We supply contractors who fit out workshops, shops and small offices. They need a floor-standing, ventilated dry-type single-phase transformer to feed a 120/240 V panel from the building's supply.

1. 50 kVA at 60 Hz, full load day and night in 40 °C air. Supply 480 V, reconnectable on site to 240 V. Output 120/240 V three-wire, reconnectable to 120 V. One 120 V half may carry its full share alone.
2. On a 480 V supply, site adjustment from +5% to -10% in 2.5% steps.
3. Federal efficiency rule: 98.3% at 35% load, windings at 75 °C. Sound 45 dBA at most.
4. Withstand a short circuit across the 240 V output for 2 s, and a 10 kV impulse.
5. No more than 600 x 600 x 1,050 mm over everything, and 200 kg.
6. Fits our plinths: four 1/2 in anchors, 454 mm across by 406 mm deep.
7. Supply enters from below in 2 in conduit, load from the right in 2 1/2 in conduit. Cables run from 6 AWG to 350 kcmil, and any terminal may see a 500 N downward pull.
8. Indoors, with dust and dripping water. Nothing 12.5 mm across may reach live parts. Our certifier wants 25 mm of air between bare live metal and the cabinet.
9. Adjusting and retightening from the front with ordinary tools. A hoist must be able to lift the working part out.
10. 1,200 a year, at a factory cost of US$1,700 or less.
11. We have winding, core cutting, ovens, sheet metal, welding, machining and painting. Suppliers cast, mould, extrude, forge, press and plate.

The designer's answer:

**What the ratings fix**

1. **Currents and losses.** Full load is 50,000 / 480 = 104 A in and 50,000 / 240 = 208 A out. At 35% load, 98.3% allows 17,500 / 0.983 - 17,500 = 303 W of loss. Air at 40 °C, a 150 K winding rise and 30 K for the hot spot call for 220 °C insulation.

2. **Four volts a turn.** Thirty turns then give 120 V, and three turns give 12 V, which is 2.5% of 480 V. The core section is 90 x 110 mm. At 96% fill that is 95 cm², so the flux density is 4 / (4.44 x 60 x 0.0095) = 1.58 T. Grain-oriented 0.27 mm steel with mitred, overlapping joints keeps the flux along the grain.

**Core and coils**

3. **Two legs with a coil on each.** One coil on a middle leg saves a winding set-up. But it needs eight layers where each of two coils needs four. With the same ducts it is 120 + 2 x 137 = 394 mm deep, against 250 mm. It would barely leave wiring room within 600 mm, and its longer outer turns add loss. The two coils stand 200 mm apart between centres, around a window 110 x 330 mm.

4. **Each 120 V half lies on both legs.** With a half on one leg only, a 208 A load puts 30 x 208 = 6,240 ampere-turns there, while the series primaries offer 3,120 on each leg. The mismatch drives flux across the window. So each half takes 15 turns from one coil's inner layer and 15 from the other's outer layer, joined by a crossover. With equal taps, every load then balances leg by leg.

5. **Aluminium strip.** Each primary is one strip 8.5 x 6.7 mm (57 mm², 1.8 A/mm²). Each secondary is two such strips side by side. The aluminium weighs 2 x (15 x 114 x 1,004 + 63 x 57 x 712) mm³ x 2.7 g/cm³ = 23 kg. Copper of equal resistance weighs about 46 kg, which in this core takes the unit to 202 kg. A smaller core would win some back, but the cost aim rules out twice the weight of a dearer metal.

6. **Taps without joints.** Each primary has taps at 63, 60, 57 and 54 turns. Welded tabs would mean eight more joints a unit. Instead the winder bares the strip and bends it into an eye for an M8 bolt. One copper jumper per coil picks a tap, with an aluminium-copper washer between the metals. Together they give 126 to 108 turns, or 504 to 432 V, in seven settings.

**Getting 1,570 W out while keeping fingers out**

7. **Ducts.** A 10 mm duct parts the layers at the front and rear of each winding. At the sides only paper parts them, which keeps the coils narrow. The duct between primary and secondary runs all round, and a 1 mm aramid barrier lies outside it.

8. **A full-width screen.** Air enters between the legs through 140 base slots of 40 x 9 mm (480 cm²) and leaves under the lid at front and rear (2 x 450 x 48 mm, about 430 cm²). Slotting those mouths at the same 34% opening would leave about 150 cm². A slotted pan across the whole cabinet, below the vents, gives 189 slots and 650 cm². It sits 80 mm above the highest live part.

**Holding the core tight but quiet**

9. **Frame.** Four 5 mm steel channels squeeze the yokes, and four M10 rods tie top to bottom. No loop through rods and channels passes through the core's window, so none links its flux. Silicone pads 12 mm thick, squeezed 2 mm, keep the coils pressed as they grow and settle.

10. **Feet.** The core's feet stand on 10 mm rubber pads. Each hold-down bolt tightens on a steel spacer inside a rubber bush, so it never touches the foot. A flexible strap carries the earth across the rubber.

**Cables and connections**

11. **Terminals face the front.** The supply row is above and the load row below, on glass-polyester rails. The core sits 45 mm behind centre to make room. Aluminium leads are welded to aluminium terminals, so only bolted joints mix metals. Links on the middle pair put the halves in series; moved to the outer pairs, they put them in parallel.

12. **Load entry.** The right-hand knockout is level with the middle of the core, 108 mm above the load lugs' mouths. The cables turn down in one quarter bend.

**Cabinet**

13. **Sheet steel, folded.** Sides and base are 2 mm, covers and lid 1.5 mm, legs 3 mm. Thread-forming screws run into drawn collars, which give four turns of thread without welded nuts. They also bond covers, lid and screen through the paint.

**Making, at 1,200 a year**

- Base, legs, sides and screen: turret-punched and folded. Base and screen share one slot punch.
- Covers, lid, clamps, feet, leads and crossovers: laser-cut and folded, with no dedicated tools.
- Screen brackets and links: 4,800 of each, enough for small dies.
- Core: strip sheared with mitred ends, then stacked.
- Coils: wound on a glass-cloth tube, with pultruded sticks and aramid paper.
- Rails and terminals: sawn bar, drilled. Lugs: slices of an extruded section.
- Bought: fasteners, rods, lifting eyes, crimp lugs, sleeving, labels.

**Assembly**

1. Wind the coils outward, welding on leads and crossover halves.
2. Stack the bottom yoke and legs, clamp them, and add rails and feet.
3. Set the blocks, lower the coils, weld the crossovers together and drive the wedges.
4. Lay the top yoke; fit blocks, pads and rods; draw the top clamps down to gauged nuts.
5. Weld terminals to leads, slide the rails in behind, mask the contacts, varnish and bake.
6. Bolt the assembly to the base; fit links, jumpers, lugs and strap; test.
7. Add sides, screen, covers, lid and labels.

**Check against the brief**

1. *Rating and reconnection:* both connections provided; temperature rise to be tested. At 120 V the output is 417 A, so each linked pair of load terminals needs a cable in both its lugs.
2. *Adjustment:* met, +5% to -10% in 2.5% steps. On 240 V the parallel coils must use equal taps, so the steps are 5%.
3. *Efficiency:* to be tested. Estimated load loss is 1,430 W hot, or 1,430 x 300 / 395 = 1,086 W at 75 °C. Then 140 + 0.35² x 1,086 = 273 W, or 98.5%. *Sound:* to be tested.
4. *Short circuit and impulse:* to be tested. At an estimated 4.6% impedance the fault is 208 / 0.046 = 4.5 kA. The coils' strength relies partly on the varnish bond, so this needs a type test.
5. *Size and mass:* met, 519 x 515 x 940 mm over screw heads, and 179 kg.
6. *Anchors:* met, 22 x 14 mm slots on 454 x 406 mm.
7. *Conduits and clamping range:* met, knockouts of 62.7 and 75.4 mm and lug bores of 18 mm, against 17.3 mm for a bare 350 kcmil conductor; the screws close to the bore's floor, so they also grip 6 AWG. The load cables' bend, about 100 mm in radius, is tight for the largest size and must be checked against the wiring code. *500 N pull:* to be tested; the rail sees about 21 MPa in bending at its screw holes, and some twist.
8. *Air gap:* met, 250.5 - 220 = 30.5 mm by the nominal sizes, from a backed-out lug screw to the front cover. With the core only 40 mm behind centre it would be 30.5 - 5 = 25.5 mm, and the folds' scatter could use up the spare 0.5 mm. *Probe and drip:* slots are 9 mm wide; to be tested. *Dust:* the open vents let it in, so a cleaning interval for slots and ducts must be worked out before release.
9. *Front service:* to be tested. Links, jumpers and lugs lie behind nine screws, but the tap bolts sit behind the lugs and the site's cables, so tool reach must be tried. *Lifting:* half the unit on one sling at 30° is 179 x 9.81 / 2 / cos 30° = 1,014 N, on eyes rated 230 kg in straight pull. The lift is to be tested, and lid, covers and screen must come off first.
10. *Cost:* not costed, so US$1,700 isn't shown; materials, bought parts and labour must be priced before release. Aluminium conductors, shared punches, sawn bar and formed threads serve it.

design.py (build123d, millimetres) builds the pieces and their assembly, and ends with product, the parts list, where each made piece names the folder of its shop programs. Its other words: bodies: what moves as one, the first standing still; joins: how the copies of a body hold; joints: a tree, each at 0 in the pose drawn; after: joints that move first; stops: copies that meet at the end of a range; order: each copy with the way it comes from, and how far; show: about six seconds of the product at work; stands: false if it is held, hung or bolted down; mounted: what a wall, door or bench holds; yearly: how many are made in a year; spec: the ratings, loads, sizes and flows of such a product; turn: leaves its place by turning; tools: tool points with their payload; harnesses: wires and cables with their ends, holds and runs, cut to length. Part 1 of 3:

FILE: design.py
"""Ventilated single-phase dry-type transformer, 50 kVA, 240 x 480 V to 120/240 V, 60 Hz."""
from math import acos, cos, degrees, radians, sin, sqrt, tan

from build123d import *


SIGNS = (-1, 1)  # left then right, front then rear, bottom then top
CORNERS = [(sx, sy) for sx in SIGNS for sy in SIGNS]

# ---------------------------------------------------------------- Ratings
VOLT_AMPS, HERTZ = 50000, 60
PRIMARY_VOLTS, SECONDARY_VOLTS = 480, 240  # both coils in series, as linked here
PRIMARY_AMPS, SECONDARY_AMPS = round(VOLT_AMPS / PRIMARY_VOLTS), round(VOLT_AMPS / SECONDARY_VOLTS)
VOLTS_A_TURN = 4  # 1.58 T in 95 cm2 of steel
CORE_LOSS, LOAD_LOSS = 140, 1430  # watts, with the windings at 170 C, estimated
IMPEDANCE = 0.046  # limits the fault current, estimated

# ---------------------------------------------------------------- Enclosure
HEIGHT = 940
LID_SIZE = 508
LID_LIP = 25
LID_PLAY = 0.5  # between each side lip and its panel
LID_SEAM = 0.5  # open seam at each corner
COVER_T = 1.5  # covers and lid
SIDE_T = 2  # side panels and base
LEG_T = 3
PANEL_R = 2  # inside radius of every fold
BODY_X = LID_SIZE / 2 - COVER_T - LID_PLAY  # outer face of a side panel
BODY_Y = LID_SIZE / 2 - COVER_T - PANEL_R  # outer face of its flanges
SIDE_H = HEIGHT - COVER_T - PANEL_R / 2  # ends under the lid's fold
SIDE_FLANGE = 27

LEG_H = 87
LEG_NOTCH = (30, 15)  # sets the corners of its top flange back from the covers
DECK_Z = LEG_H + SIDE_T  # top of the base's deck
LEG_X = BODY_X - SIDE_T  # back of a leg's web
DECK_X, DECK_Y = LEG_X - LEG_T - PANEL_R, BODY_Y - LEG_T - PANEL_R
FOOT_X = 201  # inner edge of the legs' flanges
OPENING_X = BODY_X - SIDE_FLANGE - SIDE_T  # lips and toes stop short of the side flanges
BASE_LIP = 25
ANCHOR_SLOT, ANCHOR_PITCH = (22, 14), (454, 406)  # for 1/2 in anchors
PALLET_D, PALLET_PITCH = 11, (428, 476)  # for 3/8 in shipping bolts
HANDLING_D, HANDLING_Z = 16, 56  # through side panel and leg
AIR_SLOT, AIR_PITCH, AIR_COUNT = (40, 9), (50, 20), (7, 20)
SUPPLY_ENTRY_D, LOAD_ENTRY_D = 62.7, 75.4  # knockouts for 2 in and 2 1/2 in conduit to NEMA 250
SUPPLY_ENTRY = (-155, -200)  # in the deck, where the conduit and its locknut clear the leg
KNOCKOUT_SLIT, KNOCKOUT_TIE, KNOCKOUT_TIES = 2, 2, 3  # a slug is cut through all round but for its ties
EARTH_LUG_X, EARTH_LUG_Y = 30, -212  # the left lug faces the supply's entry, the right one the load's side
STRAP_BOLT = (222, -200)  # the earth strap's place on the deck

COVER_W = 498  # the rear cover repeats the front one
COVER_Z, SHOULDER_Z = 88, 812
BAFFLE_W, BAFFLE_L, BAFFLE_ANGLE = 443, 80, 27
BAFFLE_LIP = 15  # folded inward, it stiffens the free edge

SCREEN_SIZE, SCREEN_Z = 494, 810  # a slotted pan under both vents, 80 above the highest live part
SCREEN_LIP, SCREEN_LIP_L = 15, 410  # folded down on all four sides, between the brackets
SCREEN_FLAT = SCREEN_SIZE - 2 * (COVER_T + 1.5 * PANEL_R)  # over its corners
SCREEN_SLOTS = (9, 21)
SCREEN_SCREW_PITCH = 456  # both ways
SCREEN_BRACKET = (30, 34, 25)  # width, shelf and leg; in the corners, so that core and coils lift out between them
SCREEN_BRACKET_HOLE = (4, 15)  # in its leg, and so far down: for the die's pilot and the welding jig's pin

SCREW_D, SCREW_L = 6, 12
LEG_SCREW_L = 16  # through a nut inside the leg
SCREW_CLEAR = 7.5  # takes up the scatter of the folds
PILOT_D = 5.4  # for DIN 7500 screws, which roll their thread through the paint and so earth each panel
COLLAR_H = 2  # drawn inward round each pilot hole; with the sheet it gives four turns of thread
COVER_SCREW_X, COVER_SCREW_Z, COVER_SCREW_PITCH = 238, 101, 228
COVER_SCREW_ROWS = [COVER_SCREW_Z + k * COVER_SCREW_PITCH for k in range(4)]
COVER_SCREWS = [(s * COVER_SCREW_X, z) for s in SIGNS for z in COVER_SCREW_ROWS] + [(0, COVER_SCREW_Z)]
LID_SCREW_PITCH, LID_SCREW_Z = 233, 927
LID_SCREWS = [(k * LID_SCREW_PITCH, LID_SCREW_Z) for k in (-1, 0, 1)]
LEG_SCREW_Y, LEG_SCREW_ROWS = 228, (16, 74)
LEG_SCREWS = [(s * LEG_SCREW_Y, z) for s in SIGNS for z in LEG_SCREW_ROWS]
HANDLING_HOLES = [(s * LEG_SCREW_Y, HANDLING_Z) for s in SIGNS]

FILM_T, FILM_R = 0.2, 1
# Adhesive labels without their print: width, height, height of the middle
NAME_STRIP, RATING_PLATE, DANGER_LABEL = (311, 44, 789), (152, 100, 716), (191, 38, 646)
SERVICE_NOTICE, TYPE_NOTICE, SIDE_LABEL = (143, 29, 611.5), (101, 38, 577), (119, 38, 537)
SIDE_LABEL_Y = -88

# ---------------------------------------------------------------- Core and its frame
LIMB, STACK, LAMINATION = 90, 110, 0.27
PACKETS, CORE_LAP = 22, 10
WINDOW_W, WINDOW_H = 110, 330
LEG_PITCH = WINDOW_W + LIMB
CORE_Y = 45  # set back, for wiring room and the air gap in front
FRAME_T, FRAME_R = 5, 5
PAD_D, PAD_T = 46, 10
BUSH_D, BUSH_T, BUSH_NECK, BUSH_R = 36, 6, 24, 1
BUSH_SQUEEZE = 1  # with the bolt tight on its spacer
SPACER_D, SPACER_L = 18, PAD_T + FRAME_T + BUSH_T - BUSH_SQUEEZE
RUBBER_BORE = SPACER_D - 0.5  # pad and bush grip the spacer
STAND_H, STAND_FLANGE, STAND_TOP, STAND_SOLE = 100, 55, 210, 320  # the core's channel feet
STAND_HOLE = 32  # from the back of the web
HOLD_DOWN_Y = 135
STAND_Z = DECK_Z + PAD_T
CORE_H = WINDOW_H + 2 * LIMB
CORE_Z = STAND_Z + STAND_H + CORE_H / 2  # middle of core and coils
LINER_T = 2
WINDOW_LINER = (WINDOW_W - 2, STACK + 20)  # lies on a yoke between the legs, and overhangs its edges
CLAMP_L, CLAMP_H, CLAMP_FLANGE = 470, 70, 45
CLAMP_HOLE = 27  # from the back of the web
CLAMP_Y = STACK / 2 + LINER_T  # back of the web, from the core's middle
CLAMP_Z = (CORE_H - CLAMP_H) / 2  # middle of the web, from the core's middle
CLAMP_BOLT_X = 157
YOKE_RAIL_L = 2 * (CLAMP_Y + CLAMP_FLANGE)  # one under each leg, from clamp to clamp
GUSSET_X = 200  # outer face of the ribs that tie a clamp's flanges together beside its rods, eyes and feet
GUSSET_PLAY, GUSSET_SNIPE = 1, 6  # between the flanges; clear of their folds
ROD_D, ROD_X, ROD_Y, ROD_L = 10, 218, CLAMP_Y + CLAMP_HOLE, 410  # rods, eyes and foot bolts stand in line
STAND_X = ROD_X - STAND_HOLE
STRAP_Y, STRAP_Z = 80, 55  # strap hole in a foot's web
STRIP_W, STRIP_T, STRIP_TUCK, STRIP_INSET, STRIP_END = 20, 0.5, 25, 10, 10  # core earth strip
STRIP_BOW, STRIP_R = 14, 2  # its slack, which keeps the frame's loads out of it

# ---------------------------------------------------------------- Coils
WIRE = (8.5, 6.7)  # aramid-wrapped aluminium; a layer is one strand deep, so a lead on its face meets every strand
SECONDARY_TURNS, SECONDARY_STRANDS = 15, 2  # inner and outer secondary alike: 60 V, 208 A, strands side by side
PRIMARY_TURNS, PRIMARY_STRANDS = 63, 1  # 252 V at the end tap, 104 A
WINDING_H = 300
MARGIN = 8  # tube, paper, barrier and sticks stand past the windings
TUBE_H = WINDING_H + 2 * MARGIN
TUBE_T, TUBE_R, TUBE_PLAY = 2, 5, 2
LAYER, DUCT, BARRIER_T = 8, 10, 1
ROWS = 33  # rows of strip in a layer, of which the helix takes one turn's
ROW_PITCH = WINDING_H / ROWS
SEAM_W, SEAM_DEPTH = ROW_PITCH - WIRE[0], 0.5  # between two rows
PAPER_T, CLIMB = 0.38, 20  # aramid paper parts the layers, except where the primary's strip climbs from one to the other
WEDGE_W, WEDGE_T, WEDGE_X, WEDGE_ANGLE = 20, 5, 25, 60
BORE_X, BORE_Y = LIMB / 2 + TUBE_PLAY, STACK / 2 + WEDGE_T
# Builds over the tube's bore at the coil's sides; front and rear each winding adds a duct
SECONDARY_BUILD = TUBE_T
BARRIER_BUILD = SECONDARY_BUILD + 2 * LAYER + DUCT
PRIMARY_BUILD = BARRIER_BUILD + BARRIER_T
COIL_BUILD = PRIMARY_BUILD + 2 * LAYER
# Inner walls of the ducts and the coil's face, from the leg's middle
SECONDARY_DUCT_Y = BORE_Y + SECONDARY_BUILD + LAYER
MAIN_DUCT_X = BORE_X + SECONDARY_BUILD + 2 * LAYER
MAIN_DUCT_Y = SECONDARY_DUCT_Y + DUCT + LAYER
PRIMARY_DUCT_Y = BORE_Y + PRIMARY_BUILD + DUCT + LAYER
COIL_FACE_Y = PRIMARY_DUCT_Y + DUCT + LAYER
BAND_W, BAND_T = 8, 1
STICK_W, STICK_WAIST, STICK_HEAD = 8, 5, 2  # dog-bone section
STICK_X, STICK_PITCH, STICKS_A_SIDE = 38, 34, 4
BLOCK_T, BLOCK_NOTCH = 15, (4, 9)
BLOCK_H = CLAMP_Z - CLAMP_H / 2 - WINDING_H / 2
COIL_PAD_L, COIL_PAD_T, COIL_PAD_R = CLAMP_FLANGE - FRAME_T - FRAME_R, 12, 1  # silicone, 70 Shore A, under the flat of a top clamp's flange
COIL_PAD_SQUEEZE = 2  # 0.9 kN a pad; the windings grow 0.7 more than the rods when hot
TOP_BLOCK_H = BLOCK_H - COIL_PAD_T + COIL_PAD_SQUEEZE
BLOCK_Y = BORE_Y + TUBE_T  # its heel stands against the tube
BLOCK_L = COIL_FACE_Y + BAND_T - BLOCK_Y
BLOCK_NOTCH_XS = [y + DUCT - BLOCK_Y for y in (SECONDARY_DUCT_Y, MAIN_DUCT_Y, PRIMARY_DUCT_Y)]
WINDOW_BLOCK = (30, 180, (WINDOW_H - WINDING_H) / 2 - LINER_T)  # reaches under the outer layer of both primaries
TAP_TURNS = (63, 60, 57, 54)
SET_TAP = TAP_TURNS.index(60)  # on both coils for 480 V; each step of either jumper is 2.5%
TAP_W, TAP_T = WIRE
TAP_R, TAP_NECK, TAP_REACH = 4.5, 1, 24  # the eye closes round an M8 bolt, to this gap between its legs
TAP_STAGGER = 24  # each tap's bolt clears the next tap, and the first stands between the leads
TAP_XS = [k * TAP_STAGGER for k in (0, 1, -1, 0)]
TAP_ZS = [WINDING_H / 2 - (1.5 + PRIMARY_TURNS - turn) * ROW_PITCH for turn in TAP_TURNS]  # each on its own turn, the first under the band

# ---------------------------------------------------------------- Connections
RAIL_L, RAIL_H, RAIL_T = 2 * GUSSET_X, 40, 10
RAIL_Y = -154  # front face
BRACKET_X, BRACKET_TOE = 175, 14  # x of a rail's bolts; the toe runs on inward
BRACKET_NECK = 24  # length that keeps the rail's height, before the arm deepens toward the clamp
WEB_Y = CORE_Y - CLAMP_Y - FRAME_T  # front face of the front clamps' webs
BRACKET_L = WEB_Y - RAIL_Y - RAIL_T
TERMINAL_W, TERMINAL_T, TERMINAL_PITCH = 30, 10, 80
TERMINAL_L, TAIL_Z = 83, 50  # from the rail's middle to the lug's end and to the lead's, whose weld must not soften the bar at its screws
TERMINAL_XS = [(k - 1.5) * TERMINAL_PITCH for k in range(4)]  # above H1 H3 H2 H4, below X4 X2 X3 X1
TERMINAL_SCREW_PITCH = 20  # two screws bear the torque of the lug's screw
BAR_HOLE, BAR_END, BAR_HOLE_PITCH = 11, 15, 30  # bar end 30, DIN 43673
LUG_DROP = TERMINAL_L - BAR_END
LINK_DROP = LUG_DROP - BAR_HOLE_PITCH
LINK_W, LINK_T, LINKS_A_RAIL = 25, 4, 2  # stacked on the middle pair for series, one on each outer pair for parallel
LINK_CORNER = 3
LEAD_W, LEAD_R = 20, 9
PRIMARY_LEAD_T, PRIMARY_LAP = 4, 8  # each lap lies on the end turn alone
SECONDARY_LEAD_T, SECONDARY_LAP = 6, 17
LEAD_X = 20  # from the coil's middle
LEAD_OUT = 15  # clear of the coil's end
LEAD_REACH = CLAMP_Z + TAIL_Z - WINDING_H / 2  # from the coil's end to a terminal's
LEAD_FRONT_Y, LEAD_REAR_Y = 142, 124  # planes of the leads and of the long crossover, from the leg's middle
LEAD_CRANK, LEAD_CRANK_R = (46, 77), 6
LEAD_SHIFT = (LEG_PITCH - TERMINAL_PITCH) / 2 - LEAD_X
# Each lead: thickness, lap, the duct wall that it is welded to, and its shift across to the terminal
PRIMARY_LEADS = [(PRIMARY_LEAD_T, PRIMARY_LAP, PRIMARY_DUCT_Y, -s * LEAD_SHIFT) for s in SIGNS]
START_LEADS = [(SECONDARY_LEAD_T, SECONDARY_LAP, SECONDARY_DUCT_Y, s * LEAD_SHIFT) for s in SIGNS]
FINISH_LEAD = (SECONDARY_LEAD_T, SECONDARY_LAP, MAIN_DUCT_Y, 0)
# Two crossovers join each inner secondary to the other coil's outer one. Each half: its duct wall, and its way to the middle
SHORT_CROSSOVER = [(SECONDARY_DUCT_Y, 1), (MAIN_DUCT_Y, -1)]
LONG_CROSSOVER = [(MAIN_DUCT_Y, 1), (SECONDARY_DUCT_Y, -1)]
SHORT_SPAN, LONG_SPAN = LEG_PITCH / 2 - LEAD_X, LEG_PITCH / 2 + LEAD_X
SHORT_T, SHORT_R, SHORT_ZS = 8, 12, (10, 24)  # the short one stands on edge between the coils' ends and the clamp
SHORT_TIP_Y = 160  # its weld stands well in front of the coils' paper and bands
LONG_Z = 56  # the long one passes over the blocks and behind the primary leads
SLEEVE_T, SLEEVE_SPAN = 0.5, (2, LEAD_REACH - LEAD_W)  # from and to, beyond the coil's end; the welds stay bare
SHORT_SLEEVE_X, SHORT_SLEEVE_ANGLE = 18, 60  # it begins beside the lap, and ends so far round the fold
LONG_SLEEVE_X = LONG_SPAN - 25  # it ends short of the weld
LUG_W, LUG_H, LUG_L, LUG_TANG_T, LUG_R = 30, 44, 28, 6, 1
LUG_HOLE, LUG_TOE, LUG_NECK = 10.5, 14, 16  # lug M10
LUG_RIB, LUG_RIB_PLAY = (8, 3), 0.5  # meets the terminal's end, or drops into a slot of the base, so that the lug can't turn
LUG_RIB_X = BAR_END + LUG_RIB_PLAY + LUG_RIB[0] / 2
LUG_BORE, LUG_SCREW_D, LUG_SCREW_L = 18, 16, 30  # conductors from 6 AWG to 350 kcmil
LUG_NOSE_R = 8.5  # the screw's round nose nests in the bore, and closes right down to its floor
LUG_NOSE_H = LUG_NOSE_R - sqrt(LUG_NOSE_R ** 2 - (LUG_SCREW_D / 2) ** 2)
LUG_SCREW_KEY, LUG_SCREW_SOCKET = 8, 10
LUG_BORE_Z, LUG_LEAD_IN = 17, 1
LOAD_ENTRY = (TERMINAL_T + LUG_BORE_Z - RAIL_Y, CORE_Z)  # forward and up on the right side: in the lugs' plane, midway between their rows
RING_BORE, RING_WINDOW = 8.2, 1.6  # crimp lugs for 35 mm2, by their stud
RING_W, RING_T, RING_TUBE = {8: 16, 10: 19}, {8: 2.4, 10: 3.5}, {8: 10.6, 10: 12.5}
RING_STEPS = {8: (8, 16, 31), 10: (12, 25, 42)}  # from the stud to the neck, to the barrel's floor and to its mouth
JUMPER_TERMINAL_ANGLE, JUMPER_TAP_ANGLES = 45, (5, 20)  # forward on the left coil and on the right, so that the jumpers cross without touching
# Free length and hanging loop of each tap jumper; H1 passes in front of H4, and both stay behind the site's cables
JUMPERS = {"H1": (470, [[-170, -148, 550], [-130, -148, 490], [-40, -153, 475], [30, -150, 525]]),
           "H4": (450, [[170, -143, 545], [125, -133, 465], [55, -123, 460], [5, -113, 525]])}
STRAP_L = 165

# ---------------------------------------------------------------- Standard parts, by thread size
PITCH = {6: 1, 8: 1.25, 10: 1.5, 16: 2}
CLEAR = {6: 6.6, 8: 9, 10: 11}
FLANGE_HEAD = {6: (10, 6.6, 14.2, 1.1), 8: (13, 8.1, 18, 1.2), 10: (15, 9.2, 22.3, 1.5)}  # DIN 6921: flats, height, flange, rim
FLANGE_NUT = {6: (10, 6, 14.2, 1.1), 8: (13, 8, 17.9, 1.2), 10: (15, 10, 21.8, 1.5)}  # DIN 6923
WASHER_HEAD, HEAD_DISH = (10, 5.5, 14.2, 1.1), (7, 0.6)  # panel screws, with the header's dish in the top
HEX_HEAD = {8: (13, 5.3), 10: (16, 6.4)}  # ISO 4017
HEX_NUT = {8: (13, 6.8), 10: (16, 8.4)}  # ISO 4032
WASHER = {8: (8.4, 16, 1.6), 10: (10.5, 20, 2)}  # ISO 7089: bore, outside, thickness
LARGE_WASHER = {8: (8.4, 24, 2), 10: (10.5, 30, 2.5)}  # ISO 7093
BIMETAL_WASHER = (8.5, 22, 2)  # covers a tap's eye: aluminium face to the eye, copper face to the ring
CONICAL = {8: (8.4, 18, 2), 10: (10.5, 23, 2.5)}
TOOTHED = {8: (8.4, 15, 0.8), 10: (10.5, 18, 0.9)}  # DIN 6797 A, pressed flat
TEETH, TOOTH_GAP = {8: 8, 10: 9}, (4, 2)
HEX_BOLTS = {"Clamp bolt": (10, 140), "Contact bolt": (10, 35), "Earth bolt": (10, 25), "Tap bolt": (8, 30), "Strap bolt": (8, 20)}
FLANGE_BOLTS = {"Hold down bolt": (10, 40, 3), "Foot bolt": (10, 25, 3), "Rail bolt": (8, 25, 2.5),
                "Terminal screw": (6, 30, 12), "Earth strip screw": (6, 16, 2)}  # thread, length, plain shank
TIP = 0.6  # chamfer at a thread's end
CROWN, CROWN_ANGLE, FLANGE_ANGLE = 0.95, 30, 24  # a hexagon's top face as a share of its flats; slopes of its chamfer and flange
EYE_OUTER, EYE_INNER, EYE_COLLAR, EYE_COLLAR_H, EYE_SHANK = 45, 25, 25, 8, 17  # DIN 580 M10

UP, DOWN, FRONT, BACK, LEFT, RIGHT = (0, 0, 1), (0, 0, -1), (0, -1, 0), (0, 1, 0), (-1, 0, 0), (1, 0, 0)
ON_FLOOR = (Align.CENTER, Align.CENTER, Align.MIN)
HANGING = (Align.CENTER, Align.CENTER, Align.MAX)
FROM_BELOW = (Align.CENTER, Align.MIN)


def bent(points, thickness, radius):
    """Section of a strip that follows a middle line, with the given inside radius at each corner."""
    with BuildSketch() as section:
        with BuildLine():
            FilletPolyline(points, radius=radius + thickness / 2)
        trace(line_width=thickness)
    return section.sketch


def channel(width, depth, thickness, radius):
    """Section of a channel with its back on the second axis and its flanges along the first."""
    back, side = thickness / 2, (width - thickness) / 2
    return bent([(depth, -side), (back, -side), (back, side), (depth, side)], thickness, radius)


# ================================================================ Enclosure
def knockout_arc(d):
    """Radius of a knockout's slits, and the angle between the centres of each one's round ends."""
    radius = (d - KNOCKOUT_SLIT) / 2
    return radius, 360 / KNOCKOUT_TIES - degrees((KNOCKOUT_TIE + KNOCKOUT_SLIT) / radius)


def knockout(d):
    radius, sweep = knockout_arc(d)
    with BuildSketch() as slits:
        with BuildLine(mode=Mode.PRIVATE):
            arc = CenterArc((0, 0), radius, -sweep / 2, sweep)
        with PolarLocations(0, KNOCKOUT_TIES):
            SlotArc(arc, KNOCKOUT_SLIT)
    return slits.sketch


def make_base():
    """A slotted pan; its lips stiffen it and take the covers' middle screws."""
    section, slits = channel(2 * BODY_Y, SIDE_T + BASE_LIP, SIDE_T, PANEL_R), knockout(SUPPLY_ENTRY_D)
    with BuildPart() as base:
        extrude(Plane((0, 0, LEG_H), UP, RIGHT) * section, amount=OPENING_X, both=True)
        with Locations((0, 0, LEG_H)):
            Box(2 * DECK_X, 2 * DECK_Y, SIDE_T, align=ON_FLOOR)
        with BuildSketch(Plane.XY.offset(LEG_H)):
            with Locations((0, CORE_Y)), GridLocations(*AIR_PITCH, *AIR_COUNT):
                SlotOverall(*AIR_SLOT)
            with Locations((0, EARTH_LUG_Y)), GridLocations(2 * EARTH_LUG_X, 0, 2, 1):
                Circle(CLEAR[10] / 2)
            with Locations((0, EARTH_LUG_Y)), GridLocations(2 * (EARTH_LUG_X + LUG_RIB_X), 0, 2, 1):
                SlotOverall(*AIR_SLOT, rotation=90)
            with Locations(STRAP_BOLT):
                Circle(CLEAR[8] / 2)
            with Locations((0, CORE_Y)), GridLocations(2 * ROD_X, 2 * HOLD_DOWN_Y, 2, 2):
                Circle(CLEAR[10] / 2)
            with Locations(SUPPLY_ENTRY):
                add(slits)
        extrude(amount=SIDE_T, dir=UP, mode=Mode.SUBTRACT)
        with Locations([Plane((0, s * (BODY_Y - SIDE_T), COVER_SCREW_Z), z_dir=(0, -s, 0)) for s in SIGNS]):
            Cylinder((PILOT_D + SIDE_T) / 2, COLLAR_H, align=ON_FLOOR)
            Hole(PILOT_D / 2, SIDE_T + COLLAR_H)
    return base.part


def make_base_leg():
    """The left leg, with the back of its web on x = 0; its top is pierced from both ends, so that it serves on the right too."""
    section = channel(LEG_H, LEG_X - FOOT_X, LEG_T, PANEL_R)
    with BuildPart() as leg:
        extrude(Plane.XZ * Pos(0, LEG_H / 2) * section, amount=DECK_Y, both=True)
        with Locations((LEG_X - OPENING_X, 0)):  # toes, flush with the side flanges
            Box(OPENING_X - FOOT_X, 2 * BODY_Y, LEG_T, align=(Align.MIN, Align.CENTER, Align.MIN))
        with BuildSketch():
            with Locations((LEG_X - ANCHOR_PITCH[0] / 2, 0)), GridLocations(0, ANCHOR_PITCH[1], 1, 2):
                SlotOverall(*ANCHOR_SLOT, rotation=90)
            with Locations((LEG_X - PALLET_PITCH[0] / 2, 0)), GridLocations(0, PALLET_PITCH[1], 1, 2):
                Circle(PALLET_D / 2)
        extrude(amount=LEG_T, mode=Mode.SUBTRACT)
        with BuildSketch(Plane.XY.offset(LEG_H)):
            with Locations([(LEG_X - ROD_X, s * CORE_Y) for s in SIGNS]), GridLocations(0, 2 * HOLD_DOWN_Y, 1, 2):
                Circle(CLEAR[10] / 2)
            with Locations([(LEG_X - STRAP_BOLT[0], s * STRAP_BOLT[1]) for s in SIGNS]):
                Circle(CLEAR[8] / 2)
            with Locations((LEG_X - FOOT_X, 0)), GridLocations(0, 2 * DECK_Y - LEG_NOTCH[1], 1, 2):
                Rectangle(*LEG_NOTCH, align=(Align.MAX, Align.CENTER))
        extrude(amount=-LEG_T, mode=Mode.SUBTRACT)
        with BuildSketch(Plane.YZ):
            with Locations(LEG_SCREWS):
                Circle(CLEAR[SCREW_D] / 2)
            with Locations(HANDLING_HOLES):
                Circle(HANDLING_D / 2)
        extrude(amount=LEG_T, mode=Mode.SUBTRACT)
    return leg.part


def make_side_panel():
    """The left side: outer face on x = 0, flanges toward +x."""
    section = channel(2 * BODY_Y, SIDE_FLANGE, SIDE_T, PANEL_R)
    collars = [Plane((SIDE_T, y, z), z_dir=RIGHT) for y, z in LID_SCREWS]
    collars += [Plane((BODY_X - COVER_SCREW_X, s * (BODY_Y - SIDE_T), z), z_dir=(0, -s, 0)) for s in SIGNS for z in COVER_SCREW_ROWS]
    with BuildPart() as panel:
        extrude(section, amount=SIDE_H, dir=UP)
        with BuildSketch(Plane.YZ):
            with Locations(LEG_SCREWS):
                Circle(SCREW_CLEAR / 2)
            with Locations(HANDLING_HOLES):
                Circle(HANDLING_D / 2)
        extrude(amount=SIDE_T, mode=Mode.SUBTRACT)
        with Locations(collars):
            Cylinder((PILOT_D + SIDE_T) / 2, COLLAR_H, align=ON_FLOOR)
            Hole(PILOT_D / 2, SIDE_T + COLLAR_H)
    return panel.part


def make_entry_panel():
    """The right side."""
    blank, slits = make_side_panel(), knockout(LOAD_ENTRY_D)
    with BuildPart() as panel:
        add(blank)
        with BuildSketch(Plane.YZ):
            with Locations(LOAD_ENTRY):
                add(slits)
        extrude(amount=SIDE_T, dir=RIGHT, mode=Mode.SUBTRACT)
    return panel.part


def make_vent_screen():
    """Keeps hands, and what is dropped through the vents, from terminals and coils; top on z = 0."""
    section = channel(SCREEN_SIZE, SCREEN_LIP, COVER_T, PANEL_R)
    with BuildPart() as screen:
        for way in (RIGHT, BACK):
            extrude(Plane((0, 0, 0), DOWN, way) * section, amount=SCREEN_LIP_L / 2, both=True)
        Box(SCREEN_FLAT, SCREEN_FLAT, COVER_T, align=HANGING)
        with BuildSketch():
            with GridLocations(*AIR_PITCH, *SCREEN_SLOTS):
                SlotOverall(*AIR_SLOT)
            with GridLocations(SCREEN_SCREW_PITCH, SCREEN_SCREW_PITCH, 2, 2):
                Circle(SCREW_CLEAR / 2)
        extrude(amount=-COVER_T, mode=Mode.SUBTRACT)
    return screen.part


def make_screen_bracket():
    """An angle with its back on x = 0, spot-welded inside a side, and its shelf on z = 0."""
    (width, shelf, leg), mid = SCREEN_BRACKET, SIDE_T / 2
    section = bent([(mid, -leg), (mid, -mid), (shelf, -mid)], SIDE_T, PANEL_R)
    with BuildPart() as bracket:
        extrude(Plane.XZ * section, amount=width / 2, both=True)
        with Locations(Plane((LEG_X - SCREEN_SCREW_PITCH / 2, 0, -SIDE_T), z_dir=DOWN)):
            Cylinder((PILOT_D + SIDE_T) / 2, COLLAR_H, align=ON_FLOOR)
            Hole(PILOT_D / 2, SIDE_T + COLLAR_H)
        with Locations(Plane((0, 0, -SCREEN_BRACKET_HOLE[1]), z_dir=LEFT)):
            Hole(SCREEN_BRACKET_HOLE[0] / 2, SIDE_T)
    return bracket.part


def make_cover():
    """Inner face on y = 0, lower edge on z = 0; the top leans in as the vent's baffle."""
    height, mid, lean = SHOULDER_Z - COVER_Z, -COVER_T / 2, radians(BAFFLE_ANGLE)
    fold = height + PANEL_R / 2
    y, z = mid + BAFFLE_L * sin(lean), fold + BAFFLE_L * cos(lean)
    section = bent([(mid, 0), (mid, fold), (y, z), (y + BAFFLE_LIP * cos(lean), z - BAFFLE_LIP * sin(lean))], COVER_T, PANEL_R)
    with BuildPart() as cover:
        extrude(Plane.YZ * section, amount=BAFFLE_W / 2, both=True)
        with BuildSketch(Plane.XZ):
            RectangleRounded(COVER_W, height, PANEL_R, align=FROM_BELOW)
        extrude(amount=COVER_T)
        with BuildSketch(Plane.XZ):
            with Locations([(x, z - COVER_Z) for x, z in COVER_SCREWS]):
                Circle(SCREW_CLEAR / 2)
        extrude(amount=COVER_T, mode=Mode.SUBTRACT)
    return cover.part


def make_lid():
    """A shallow pan with its top on z = 0; the front and rear lips close the corners."""
    half, fold = LID_SIZE / 2, COVER_T + PANEL_R
    edge, top = half - COVER_T / 2, -COVER_T / 2
    section = bent([(-edge, -LID_LIP), (-edge, top), (edge, top), (edge, -LID_LIP)], COVER_T, PANEL_R)
    with BuildPart() as lid:
        extrude(Plane.XZ * section, amount=half - fold, both=True)
        extrude(Plane.YZ * section, amount=half - fold, both=True)
        with BuildSketch(Plane.XY.offset(-LID_LIP)):
            with GridLocations(0, 2 * edge, 1, 2):
                Rectangle(LID_SIZE, COVER_T)
            with GridLocations(2 * edge, 0, 2, 1):
                Rectangle(COVER_T, LID_SIZE - 2 * (COVER_T + LID_SEAM))
        extrude(amount=LID_LIP - fold)
        with BuildSketch(Plane.YZ):
            with Locations([(y, z - HEIGHT) for y, z in LID_SCREWS]):
                Circle(SCREW_CLEAR / 2)
        extrude(amount=half, both=True, mode=Mode.SUBTRACT)
    return lid.part


def label(size):
    with BuildPart() as film:
        with BuildSketch():
            RectangleRounded(*size[:2], FILM_R)
        extrude(amount=FILM_T)
    return film.part


def make_name_strip():
    return label(NAME_STRIP)


def make_rating_plate():
    return label(RATING_PLATE)


def make_danger_label():
    return label(DANGER_LABEL)


def make_service_notice():
    return label(SERVICE_NOTICE)


def make_type_notice():
    return label(TYPE_NOTICE)


def make_side_label():
    return label(SIDE_LABEL)


# ================================================================ Core and frame
def limb(window, lap):
    """Mitred laminations, long edge upward; the packets are longer and shorter by the lap in turn, so that the joints interleave."""
    packet = STACK / PACKETS
    with BuildPart() as stack:
        for first, longer in enumerate((lap, -lap)):
            with BuildSketch(*[Plane.XZ.offset(k * packet - STACK / 2) for k in range(first, PACKETS, 2)]):
                Trapezoid(window + 2 * LIMB + longer, LIMB, 45, rotation=180)
            extrude(amount=packet)
    return stack.part


def make_core_leg():
    return limb(WINDOW_H, CORE_LAP)


def make_bottom_yoke():
    return limb(WINDOW_W, -CORE_LAP)


def make_top_yoke():
    stack = limb(WINDOW_W, -CORE_LAP)
    with BuildPart() as yoke:
        add(stack)
        with Locations((0, STRIP_INSET - STACK / 2, LIMB / 2)):  # the earth strip parts two laminations
            Box(STRIP_W, STRIP_T, STRIP_TUCK, align=HANGING, mode=Mode.SUBTRACT)
    return yoke.part


def make_clamp_liner():
    with BuildPart() as liner:
        Box(WINDOW_W + 2 * LIMB, LIMB, LINER_T, align=ON_FLOOR)
    return liner.part


def make_window_liner():
    with BuildPart() as liner:
        Box(*WINDOW_LINER, LINER_T, align=ON_FLOOR)
    return liner.part


def make_yoke_rail():
    """Bolted under the bottom clamps, it carries the core's weight without joining its laminations."""
    with BuildPart() as rail:
        with BuildSketch():
            Rectangle(YOKE_RAIL_L, RAIL_H)
            with GridLocations(2 * ROD_Y, 0, 2, 1):
                Circle(CLEAR[8] / 2, mode=Mode.SUBTRACT)
        extrude(amount=RAIL_T)
    return rail.part


def make_core_clamp():
    """Back of the web on y = 0, flanges toward +y; the upper flange is the one away from the coils."""
    section = channel(CLAMP_H, CLAMP_FLANGE, FRAME_T, FRAME_R)
    with BuildPart() as clamp:
        extrude(Plane.YZ * section, amount=CLAMP_L / 2, both=True)
        with BuildSketch(Plane.XZ):
            with GridLocations(2 * CLAMP_BOLT_X, 0, 2, 1):
                Circle(CLEAR[10] / 2)
        extrude(amount=-FRAME_T, mode=Mode.SUBTRACT)
        with BuildSketch():
            with Locations((-ROD_X, CLAMP_HOLE), (ROD_X, CLAMP_HOLE)):
                Circle(CLEAR[10] / 2)
        extrude(amount=CLAMP_H / 2, both=True, mode=Mode.SUBTRACT)
        with BuildSketch(), Locations((0, CLAMP_HOLE)):  # for the earth strip above, for the yoke rails below
            Circle(CLEAR[6] / 2)
            with GridLocations(LEG_PITCH, 0, 2, 1):
                Circle(CLEAR[8] / 2)
        extrude(amount=CLAMP_H / 2, mode=Mode.SUBTRACT)
    return clamp.part


def gusset_outline(*beyond):
    """Fills a clamp's section outward from the web, and runs on through further corners."""
    top = (CLAMP_H - GUSSET_PLAY) / 2 - FRAME_T
    half = [(0, top - GUSSET_SNIPE), (GUSSET_SNIPE, top), (CLAMP_FLANGE - FRAME_T, top), *beyond]
    return [(y, -z) for y, z in half] + half[::-1]


def make_clamp_gusset():
    """Outer face on x = 0, root on y = 0."""
    with BuildPart() as gusset:
        with BuildSketch(Plane.YZ):
            Polygon(gusset_outline(), align=None)
        extrude(amount=FRAME_T)
    return gusset.part


def make_core_foot():
    """Back of the web on x = 0, sole on z = 0; the top is cut back so that a socket reaches the hold-down bolts."""
    section = channel(STAND_H, STAND_FLANGE, FRAME_T, FRAME_R)
    land = 2 * (FRAME_T + FRAME_R)
    half = [(STAND_SOLE / 2, 0), (STAND_SOLE / 2, 2 * land), (STAND_TOP / 2, STAND_H - land), (STAND_TOP / 2, STAND_H)]
    with BuildPart() as foot:
        extrude(Plane.XZ * Pos(0, STAND_H / 2) * section, amount=STAND_SOLE / 2, both=True)
        with BuildSketch(Plane.YZ):
            Polygon(half + [(-y, z) for y, z in reversed(half)], align=None)
            with Locations((-STRAP_Y, STRAP_Z), (STRAP_Y, STRAP_Z)):
                Circle(CLEAR[8] / 2, mode=Mode.SUBTRACT)
        extrude(amount=STAND_FLANGE, mode=Mode.INTERSECT)
        with Locations((STAND_HOLE, 0)), GridLocations(0, 2 * HOLD_DOWN_Y, 1, 2):
            Cylinder(BUSH_NECK / 2, FRAME_T, align=ON_FLOOR, mode=Mode.SUBTRACT)
        with Locations((STAND_HOLE, 0, STAND_H)), GridLocations(0, 2 * ROD_Y, 1, 2):
            Cylinder(CLEAR[10] / 2, FRAME_T, align=HANGING, mode=Mode.SUBTRACT)
    return foot.part


def ring(bore, outside, thickness):
    with BuildPart() as part:
        with BuildSketch():
            Circle(outside / 2)
            Circle(bore / 2, mode=Mode.SUBTRACT)
        extrude(amount=thickness)
    return part.part


def make_vibration_pad():
    return ring(RUBBER_BORE, PAD_D, PAD_T)


def make_mount_bush():
    """Lies on a foot's sole with its neck in the hole, so that no metal carries the hum to the base."""
    with BuildPart() as bush:
        Cylinder(BUSH_D / 2, BUSH_T, align=ON_FLOOR)
        Cylinder(BUSH_NECK / 2, FRAME_T, align=HANGING)
        rims = bush.edges().filter_by(GeomType.CIRCLE).sort_by(Axis.Z)
        fillet([rims[0], rims[-1]], BUSH_R)
        Hole(RUBBER_BORE / 2)
    return bush.part


def make_mount_spacer():
    return ring(CLEAR[10], SPACER_D, SPACER_L)


def make_core_earth_strip():
    """The core's only earth: bolted to a clamp at the origin and tucked into the top yoke."""
    reach, mid = ROD_Y - STACK / 2 + STRIP_INSET, STRIP_T / 2
    rise = STRIP_END + STRIP_R
    section = bent([(-STRIP_END, mid), (rise, mid), (rise + STRIP_BOW, STRIP_BOW), (reach, STRIP_BOW), (reach, -STRIP_TUCK)], STRIP_T, STRIP_R)
    with BuildPart() as strip:
        extrude(Plane.YZ * section, amount=STRIP_W / 2, both=True)
        Cylinder(CLEAR[6] / 2, STRIP_T, align=ON_FLOOR, mode=Mode.SUBTRACT)
    return strip.part


# ================================================================ Coils, each piece about the coil's middle
def girth(build, ducts=0):
    """Width, depth and corner radius of the coil at a build over the tube's bore, outside so many end ducts."""
    return 2 * (BORE_X + build), 2 * (BORE_Y + build + ducts * DUCT), TUBE_R + build


def sleeve(build, ducts, thickness, height):
    with BuildPart() as part:
        with BuildSketch():
            RectangleRounded(*girth(build + thickness, ducts))
            RectangleRounded(*girth(build, ducts), mode=Mode.SUBTRACT)
        extrude(amount=height / 2, both=True)
    return part.part


def seams(build, ducts):
    """The seams between the rows of the layer whose face lies at that build."""
    seam = sleeve(build - SEAM_DEPTH, ducts, SEAM_DEPTH, SEAM_W)
    return [Pos(0, 0, row * ROW_PITCH - WINDING_H / 2) * seam for row in range(1, ROWS)]


def secondary(build, ducts, thickness):
    """One layer, with an end at the bottom and one at the top; all four are wound to the same hand."""
    layer, grooves = sleeve(build, ducts, thickness, WINDING_H), seams(build + thickness, ducts)
    with BuildPart() as coil:
        add(layer)
        add(grooves, mode=Mode.SUBTRACT)
    return coil.part


def tap_loop():
    """The winder bares the primary's own strip and bends it round a pin, unbroken; coil's face on y = 0, eye toward -y."""
    r, neck = TAP_R + TAP_T / 2, (TAP_NECK + TAP_T) / 2
    flare = degrees(acos((neck + r) / (2 * r)))
    with BuildSketch() as loop:
        with BuildLine():
            root = JernArc((-neck - r, TAP_T / 2), (1, 0), r, -90)
            leg = Line(root @ 1, (-neck, 2 * r * sin(radians(flare)) - TAP_REACH))
            shoulder = JernArc(leg @ 1, leg % 1, r, -flare)
            eye = JernArc(shoulder @ 1, shoulder % 1, r, 180 + 2 * flare)
            shoulder = JernArc(eye @ 1, eye % 1, r, -flare)
            leg = Line(shoulder @ 1, (neck, TAP_T / 2 - r))
            JernArc(leg @ 1, leg % 1, r, -90)
        trace(line_width=TAP_T)
    return loop.sketch


def make_coil_tube():
    return sleeve(0, 0, TUBE_T, TUBE_H)


def make_inner_secondary_winding():
    return secondary(SECONDARY_BUILD, 0, LAYER)


def make_secondary_layer_insulation():
    return sleeve(SECONDARY_BUILD + LAYER, 1, PAPER_T, TUBE_H)


def make_outer_secondary_winding():
    return secondary(SECONDARY_BUILD + LAYER + PAPER_T, 1, LAYER - PAPER_T)


def make_barrier():
    return sleeve(BARRIER_BUILD, 1, BARRIER_T, TUBE_H)


def make_primary_layer_insulation():
    """Lines the outer layer, and stands past the top, where the winding's whole voltage lies between the layers."""
    sheet = sleeve(PRIMARY_BUILD + LAYER, 2, PAPER_T, WINDING_H + MARGIN - CLIMB)
    with BuildPart() as paper:
        with Locations((0, 0, (MARGIN + CLIMB) / 2)):
            add(sheet)
    return paper.part


def make_primary_winding():
    """Two layers that lie on each other at the sides and part for an air duct at front and rear; start and taps are at the top."""
    paper, grooves, loop = make_primary_layer_insulation(), seams(COIL_BUILD, 2), tap_loop()
    with BuildPart() as coil:
        with BuildSketch():
            RectangleRounded(*girth(COIL_BUILD, 2))
            RectangleRounded(*girth(PRIMARY_BUILD, 1), mode=Mode.SUBTRACT)
        extrude(amount=WINDING_H / 2, both=True)
        with BuildSketch():
            width, depth, radius = girth(PRIMARY_BUILD + LAYER, 2)
            RectangleRounded(width, depth, radius)
            Rectangle(width - LAYER, depth, mode=Mode.INTERSECT)  # varnish fills the duct's thin ends
            RectangleRounded(*girth(PRIMARY_BUILD + LAYER, 1), mode=Mode.SUBTRACT)
        extrude(amount=WINDING_H / 2, both=True, mode=Mode.SUBTRACT)
        add(paper, mode=Mode.SUBTRACT)
        add(grooves, mode=Mode.SUBTRACT)
        for x, z in zip(TAP_XS, TAP_ZS):
            extrude(Pos(x, -COIL_FACE_Y, z) * loop, amount=TAP_W / 2, both=True)
    return coil.part


def make_coil_band():
    return sleeve(COIL_BUILD, 2, BAND_T, BAND_W)


def dog_bone():
    flank = (STICK_W - STICK_WAIST) / 2
    quarter = [(STICK_WAIST / 2, DUCT / 2 - STICK_HEAD - flank), (STICK_W / 2, DUCT / 2 - STICK_HEAD), (STICK_W / 2, DUCT / 2)]
    half = [(x, -y) for x, y in reversed(quarter)] + quarter
    return half + [(-x, -y) for x, y in half]


def make_duct_stick():
    with BuildPart() as stick:
        with BuildSketch():
            Polygon(dog_bone(), align=None)
        extrude(amount=TUBE_H / 2, both=True)
    return stick.part


def make_coil_wedge():
    """Driven between leg and tube, bevelled end first; its face toward -x lies on the leg."""
    x, z = WEDGE_T / 2, TUBE_H / 2
    bevel = x * tan(radians(WEDGE_ANGLE))
    with BuildPart() as wedge:
        with BuildSketch(Plane.XZ):
            Polygon((-x, -z - bevel), (x, bevel - z), (x, z), (-x, z), align=None)
        extrude(amount=WEDGE_W / 2, both=True)
    return wedge.part


def comb(height):
    """A comb that bears on all four layers with its edge y = 0, and is notched over paper and barrier; x runs outward from the tube."""
    with BuildPart() as block:
        with BuildSketch():
            Rectangle(BLOCK_L, height, align=(Align.MIN, Align.MAX))
            with Locations([(x, 0) for x in BLOCK_NOTCH_XS]):
                Rectangle(*BLOCK_NOTCH, align=(Align.CENTER, Align.MAX), mode=Mode.SUBTRACT)
        extrude(amount=BLOCK_T / 2, both=True)
    return block.part


def make_support_block():
    return comb(BLOCK_H)


def make_top_block():
    return comb(TOP_BLOCK_H)


def make_coil_pad():
    """Squeezed between a top block and the clamp, it keeps the coil pressed as that grows and settles."""
    with BuildPart() as pad:
        with BuildSketch():
            RectangleRounded(BLOCK_T, COIL_PAD_L, COIL_PAD_R)
        extrude(amount=COIL_PAD_T)
    return pad.part


def make_window_block():
    """Carries both coils on the bottom yoke, where the clamps' blocks don't reach."""
    with BuildPart() as block:
        Box(*WINDOW_BLOCK, align=ON_FLOOR)
    return block.part


def lead(thickness, lap, duct_y, shift, cover=0):
    """From an end turn (face y = 0, coil's end z = 0) out, forward, across by shift and over a terminal's end."""
    mid, plane = -thickness / 2, duct_y - LEAD_FRONT_Y
    tail = LEAD_REACH + thickness / 2
    end = RAIL_Y - TERMINAL_T - CORE_Y + duct_y
    side = bent([(mid, -lap), (mid, LEAD_OUT), (plane, LEAD_OUT), (plane, tail), (end, tail)], thickness + 2 * cover, LEAD_R - cover)
    way = [(0, -lap), (0, LEAD_CRANK[0]), (shift, LEAD_CRANK[1]), (shift, tail + thickness)]
    crank = bent(way, LEAD_W + 2 * cover, LEAD_CRANK_R - cover) if shift else None
    with BuildPart() as bar:
        extrude(Plane.YZ * side, amount=abs(shift) + LEAD_W / 2 + cover, both=True)
        if shift:
            extrude(Plane.XZ * crank, amount=-end, both=True, mode=Mode.INTERSECT)
    return bar.part


def long_crossover(duct_y, way, cover=0):
    """From an end turn (face y = 0, coil's end z = 0) out, forward, up and across to the middle, where it butts on its other half."""
    mid, plane = -SECONDARY_LEAD_T / 2, duct_y - LEAD_REAR_Y
    side = bent([(mid, -SECONDARY_LAP), (mid, LEAD_OUT), (plane, LEAD_OUT), (plane, LONG_Z + LEAD_W)], SECONDARY_LEAD_T + 2 * cover, LEAD_R - cover)
    front = bent([(0, -SECONDARY_LAP), (0, LONG_Z), (way * LONG_SPAN, LONG_Z)], LEAD_W + 2 * cover, LEAD_CRANK_R - cover)
    with BuildPart() as bar:
        extrude(Plane.YZ * side, amount=LONG_SPAN, both=True)
        extrude(Plane.XZ * front, amount=LEAD_REAR_Y, both=True, mode=Mode.INTERSECT)
    return bar.part


def short_crossover(duct_y, way, cover=0):
    """From an end turn out, across to the middle and forward beside its other half, to which it is welded at the tip."""
    mid, heel, middle = -SHORT_T / 2, way * LEAD_W / 2, way * (SHORT_SPAN - SHORT_T / 2)
    low, high, end = SHORT_ZS[0] - cover, SHORT_ZS[1] + cover, way * (SHORT_SPAN + SHORT_T)
    plan = bent([(-heel, mid), (middle, mid), (middle, duct_y - SHORT_TIP_Y)], SHORT_T + 2 * cover, SHORT_R - cover)
    with BuildPart() as bar:
        extrude(plan, amount=high, both=True)
        with BuildSketch(Plane.XZ) as front:
            Polygon((heel, low), (end, low), (end, high), (-heel, high), (-heel, -SECONDARY_LAP), (heel, -SECONDARY_LAP), align=None)
            fillet([front.vertices().sort_by_distance(corner)[0] for corner in ((heel, low), (-heel, high))], LEAD_CRANK_R)
        extrude(amount=SHORT_TIP_Y, both=True, mode=Mode.INTERSECT)
    return bar.part


def sleeved(bar, sizes, *ends):
    """Glass sleeving where a bar passes the other winding, the clamp and the leads; each end is a point and the way along the sleeve."""
    covered, bare = bar(*sizes, SLEEVE_T), bar(*sizes)
    with BuildPart() as part:
        add(covered)
        for point, way in ends:
            split(bisect_by=Plane(point, z_dir=way), keep=Keep.TOP)
        add(bare, mode=Mode.SUBTRACT)
    return part.part


def lead_sleeve(sizes):
    return sleeved(lead, sizes, ((0, 0, SLEEVE_SPAN[0]), UP), ((0, 0, SLEEVE_SPAN[1]), DOWN))


def long_sleeve(duct_y, way):
    return sleeved(long_crossover, (duct_y, way), ((0, 0, SLEEVE_SPAN[0]), UP), ((way * LONG_SLEEVE_X, 0, 0), (-way, 0, 0)))


def short_sleeve(duct_y, way):
    fold, turn = SHORT_T + SHORT_R, radians(SHORT_SLEEVE_ANGLE)
    end = (way * (SHORT_SPAN - fold), -fold, 0), (-way * cos(turn), sin(turn), 0)
    return sleeved(short_crossover, (duct_y, way), ((way * SHORT_SLEEVE_X, 0, 0), (way, 0, 0)), end)


def make_primary_lead_left():
    return lead(*PRIMARY_LEADS[0])


def make_primary_lead_right():
    return lead(*PRIMARY_LEADS[1])


def make_start_lead_left():
    return lead(*START_LEADS[0])


def make_start_lead_right():
    return lead(*START_LEADS[1])


def make_finish_lead():
    return lead(*FINISH_LEAD)


def make_short_crossover_left():
    return short_crossover(*SHORT_CROSSOVER[0])


def make_short_crossover_right():
    return short_crossover(*SHORT_CROSSOVER[1])


def make_long_crossover_left():
    return long_crossover(*LONG_CROSSOVER[0])


def make_long_crossover_right():
    return long_crossover(*LONG_CROSSOVER[1])


def make_short_sleeve_left():
    return short_sleeve(*SHORT_CROSSOVER[0])


def make_short_sleeve_right():
    return short_sleeve(*SHORT_CROSSOVER[1])


def make_long_sleeve_left():
    return long_sleeve(*LONG_CROSSOVER[0])


def make_long_sleeve_right():
    return long_sleeve(*LONG_CROSSOVER[1])


def make_primary_sleeve_left():
    return lead_sleeve(PRIMARY_LEADS[0])


def make_primary_sleeve_right():
    return lead_sleeve(PRIMARY_LEADS[1])


def make_start_sleeve_left():
    return lead_sleeve(START_LEADS[0])


def make_start_sleeve_right():
    return lead_sleeve(START_LEADS[1])


def make_finish_sleeve():
    return lead_sleeve(FINISH_LEAD)


# ================================================================ Connections
def make_rail_bracket():
    """A front clamp's gusset, drawn out to an arm with a toe for the rail; outer face on x = 0, root on y = 0."""
    mid, bolt_x = FRAME_T / 2, GUSSET_X - BRACKET_X
    section = bent([(mid, 0), (mid, BRACKET_L - mid), (bolt_x + BRACKET_TOE, BRACKET_L - mid)], FRAME_T, FRAME_R)
    with BuildPart() as bracket:
        extrude(section, amount=CLAMP_H / 2, both=True)
        with BuildSketch(Plane.YZ):
            Polygon(gusset_outline((BRACKET_L - BRACKET_NECK, RAIL_H / 2), (BRACKET_L, RAIL_H / 2)), align=None)
        extrude(amount=bolt_x + BRACKET_TOE, mode=Mode.INTERSECT)
        with Locations(Plane((bolt_x, BRACKET_L, 0), z_dir=BACK)):
            Hole(CLEAR[8] / 2)
    return bracket.part


def make_terminal_rail():
    with BuildPart() as rail:
        with BuildSketch():
            Rectangle(RAIL_L, RAIL_H)
            with GridLocations(2 * BRACKET_X, 0, 2, 1):
                Circle(CLEAR[8] / 2, mode=Mode.SUBTRACT)
            with GridLocations(TERMINAL_PITCH, TERMINAL_SCREW_PITCH, len(TERMINAL_XS), 2):
                Circle(CLEAR[6] / 2, mode=Mode.SUBTRACT)
        extrude(amount=RAIL_T)
    return rail.part

def make_terminal():
    """Back on y = 0, rail screws about the origin; the lug's end hangs down."""
    with BuildPart() as terminal:
        with BuildSketch(Plane.XZ):
            with Locations((0, -TERMINAL_L)):
                Rectangle(TERMINAL_W, TERMINAL_L + TAIL_Z, align=FROM_BELOW)
            with GridLocations(0, TERMINAL_SCREW_PITCH, 1, 2):
                Circle(CLEAR[6] / 2, mode=Mode.SUBTRACT)
            with Locations((0, -LINK_DROP), (0, -LUG_DROP)):
                Circle(BAR_HOLE / 2, mode=Mode.SUBTRACT)
        extrude(amount=TERMINAL_T)
    return terminal.part


def make_series_link():
    with BuildPart() as link:
        with BuildSketch() as blank:
            Rectangle(TERMINAL_PITCH + 2 * BAR_END, LINK_W)
            chamfer(blank.vertices(), LINK_CORNER)
            with GridLocations(TERMINAL_PITCH, 0, 2, 1):
                Circle(BAR_HOLE / 2, mode=Mode.SUBTRACT)
        extrude(amount=LINK_T)
    return link.part


def make_cable_lug():
    """A slice of an L profile: tang on z = 0 round its bolt, conductor bore along x, screw from above."""
    end = LUG_NECK + LUG_L
    with BuildPart() as lug:
        with BuildSketch(Plane.XZ) as profile:
            Polygon((-LUG_TOE, 0), (end, 0), (end, LUG_H), (LUG_NECK, LUG_H), (LUG_NECK, LUG_TANG_T), (-LUG_TOE, LUG_TANG_T), align=None)
            fillet(profile.vertices(), LUG_R)
            with Locations((LUG_RIB_X, 0)):
                RectangleRounded(LUG_RIB[0], 2 * LUG_RIB[1], LUG_R / 2)
        extrude(amount=LUG_W / 2, both=True)
        Cylinder(LUG_HOLE / 2, LUG_TANG_T, align=ON_FLOOR, mode=Mode.SUBTRACT)
        with Locations(Plane((end, 0, LUG_BORE_Z), z_dir=RIGHT)):
            CounterSinkHole(LUG_BORE / 2, LUG_BORE / 2 + LUG_LEAD_IN, LUG_L, 90)
        with Locations((LUG_NECK + LUG_L / 2, 0, LUG_H)):
            CounterSinkHole(LUG_SCREW_D / 2, LUG_SCREW_D / 2 + LUG_LEAD_IN, LUG_H - LUG_BORE_Z, 90)
    return lug.part


# ================================================================ Bought parts
def hexagon(flats, height, flange=0, rim=0):
    """A bolt's head or a nut's body on z = 0, with a flange if one is given."""
    crown = CROWN * flats / 2
    with BuildPart() as head:
        with BuildSketch():
            RegularPolygon(flats / 2, 6, major_radius=False)
        extrude(amount=height)
        Cone(crown + height / tan(radians(CROWN_ANGLE)), crown, height, align=ON_FLOOR, mode=Mode.INTERSECT)
        if flange:
            Cylinder(flange / 2, rim, align=ON_FLOOR)
            with Locations((0, 0, rim)):
                Cone(flange / 2, crown, (flange - flats) / 2 * tan(radians(FLANGE_ANGLE)), align=ON_FLOOR)
    return head.part


def bolt(head, d, length):
    with BuildPart() as part:
        Cylinder(d / 2, length, align=HANGING)
        chamfer(part.faces().sort_by(Axis.Z)[0].edges(), TIP)
        add(head)
    return part.part


def nut(body, d):
    with BuildPart() as part:
        add(body)
        Hole(d / 2)
    return part.part


def washer_head_screw(length):
    blank = hexagon(*WASHER_HEAD)
    with BuildPart() as head:
        add(blank)
        with Locations((0, 0, WASHER_HEAD[1])):
            Cylinder(HEAD_DISH[0] / 2, HEAD_DISH[1], align=HANGING, mode=Mode.SUBTRACT)
    return bolt(head.part, SCREW_D, length)


def make_panel_screw():
    return washer_head_screw(SCREW_L)


def make_leg_screw():
    return washer_head_screw(LEG_SCREW_L)


def make_flange_bolt(piece):
    d, length, _ = FLANGE_BOLTS[piece]
    return bolt(hexagon(*FLANGE_HEAD[d]), d, length)


def make_flange_nut(d):
    return nut(hexagon(*FLANGE_NUT[d]), d)


def make_hex_bolt(piece):
    d, length = HEX_BOLTS[piece]
    return bolt(hexagon(*HEX_HEAD[d]), d, length)


def make_hex_nut(d):
    return nut(hexagon(*HEX_NUT[d]), d)


def make_washer(d):
    return ring(*WASHER[d])


def make_mount_washer():
    return ring(*LARGE_WASHER[10])


def make_tap_washer():
    return ring(*LARGE_WASHER[8])


def make_bimetal_washer():
    return ring(*BIMETAL_WASHER)


def make_conical_washer(d):
    return ring(*CONICAL[d])


def make_toothed_lock_washer(d):
    bore, outside, thickness = TOOTHED[d]
    blank = ring(bore, outside, thickness)
    with BuildPart() as washer:
        add(blank)
        with PolarLocations(outside / 2, TEETH[d]):
            Box(*TOOTH_GAP, thickness, align=ON_FLOOR, mode=Mode.SUBTRACT)
    return washer.part


def make_tie_rod():
    with BuildPart() as rod:
        Cylinder(ROD_D / 2, ROD_L, align=HANGING)
        chamfer(rod.edges().filter_by(GeomType.CIRCLE), TIP)
    return rod.part
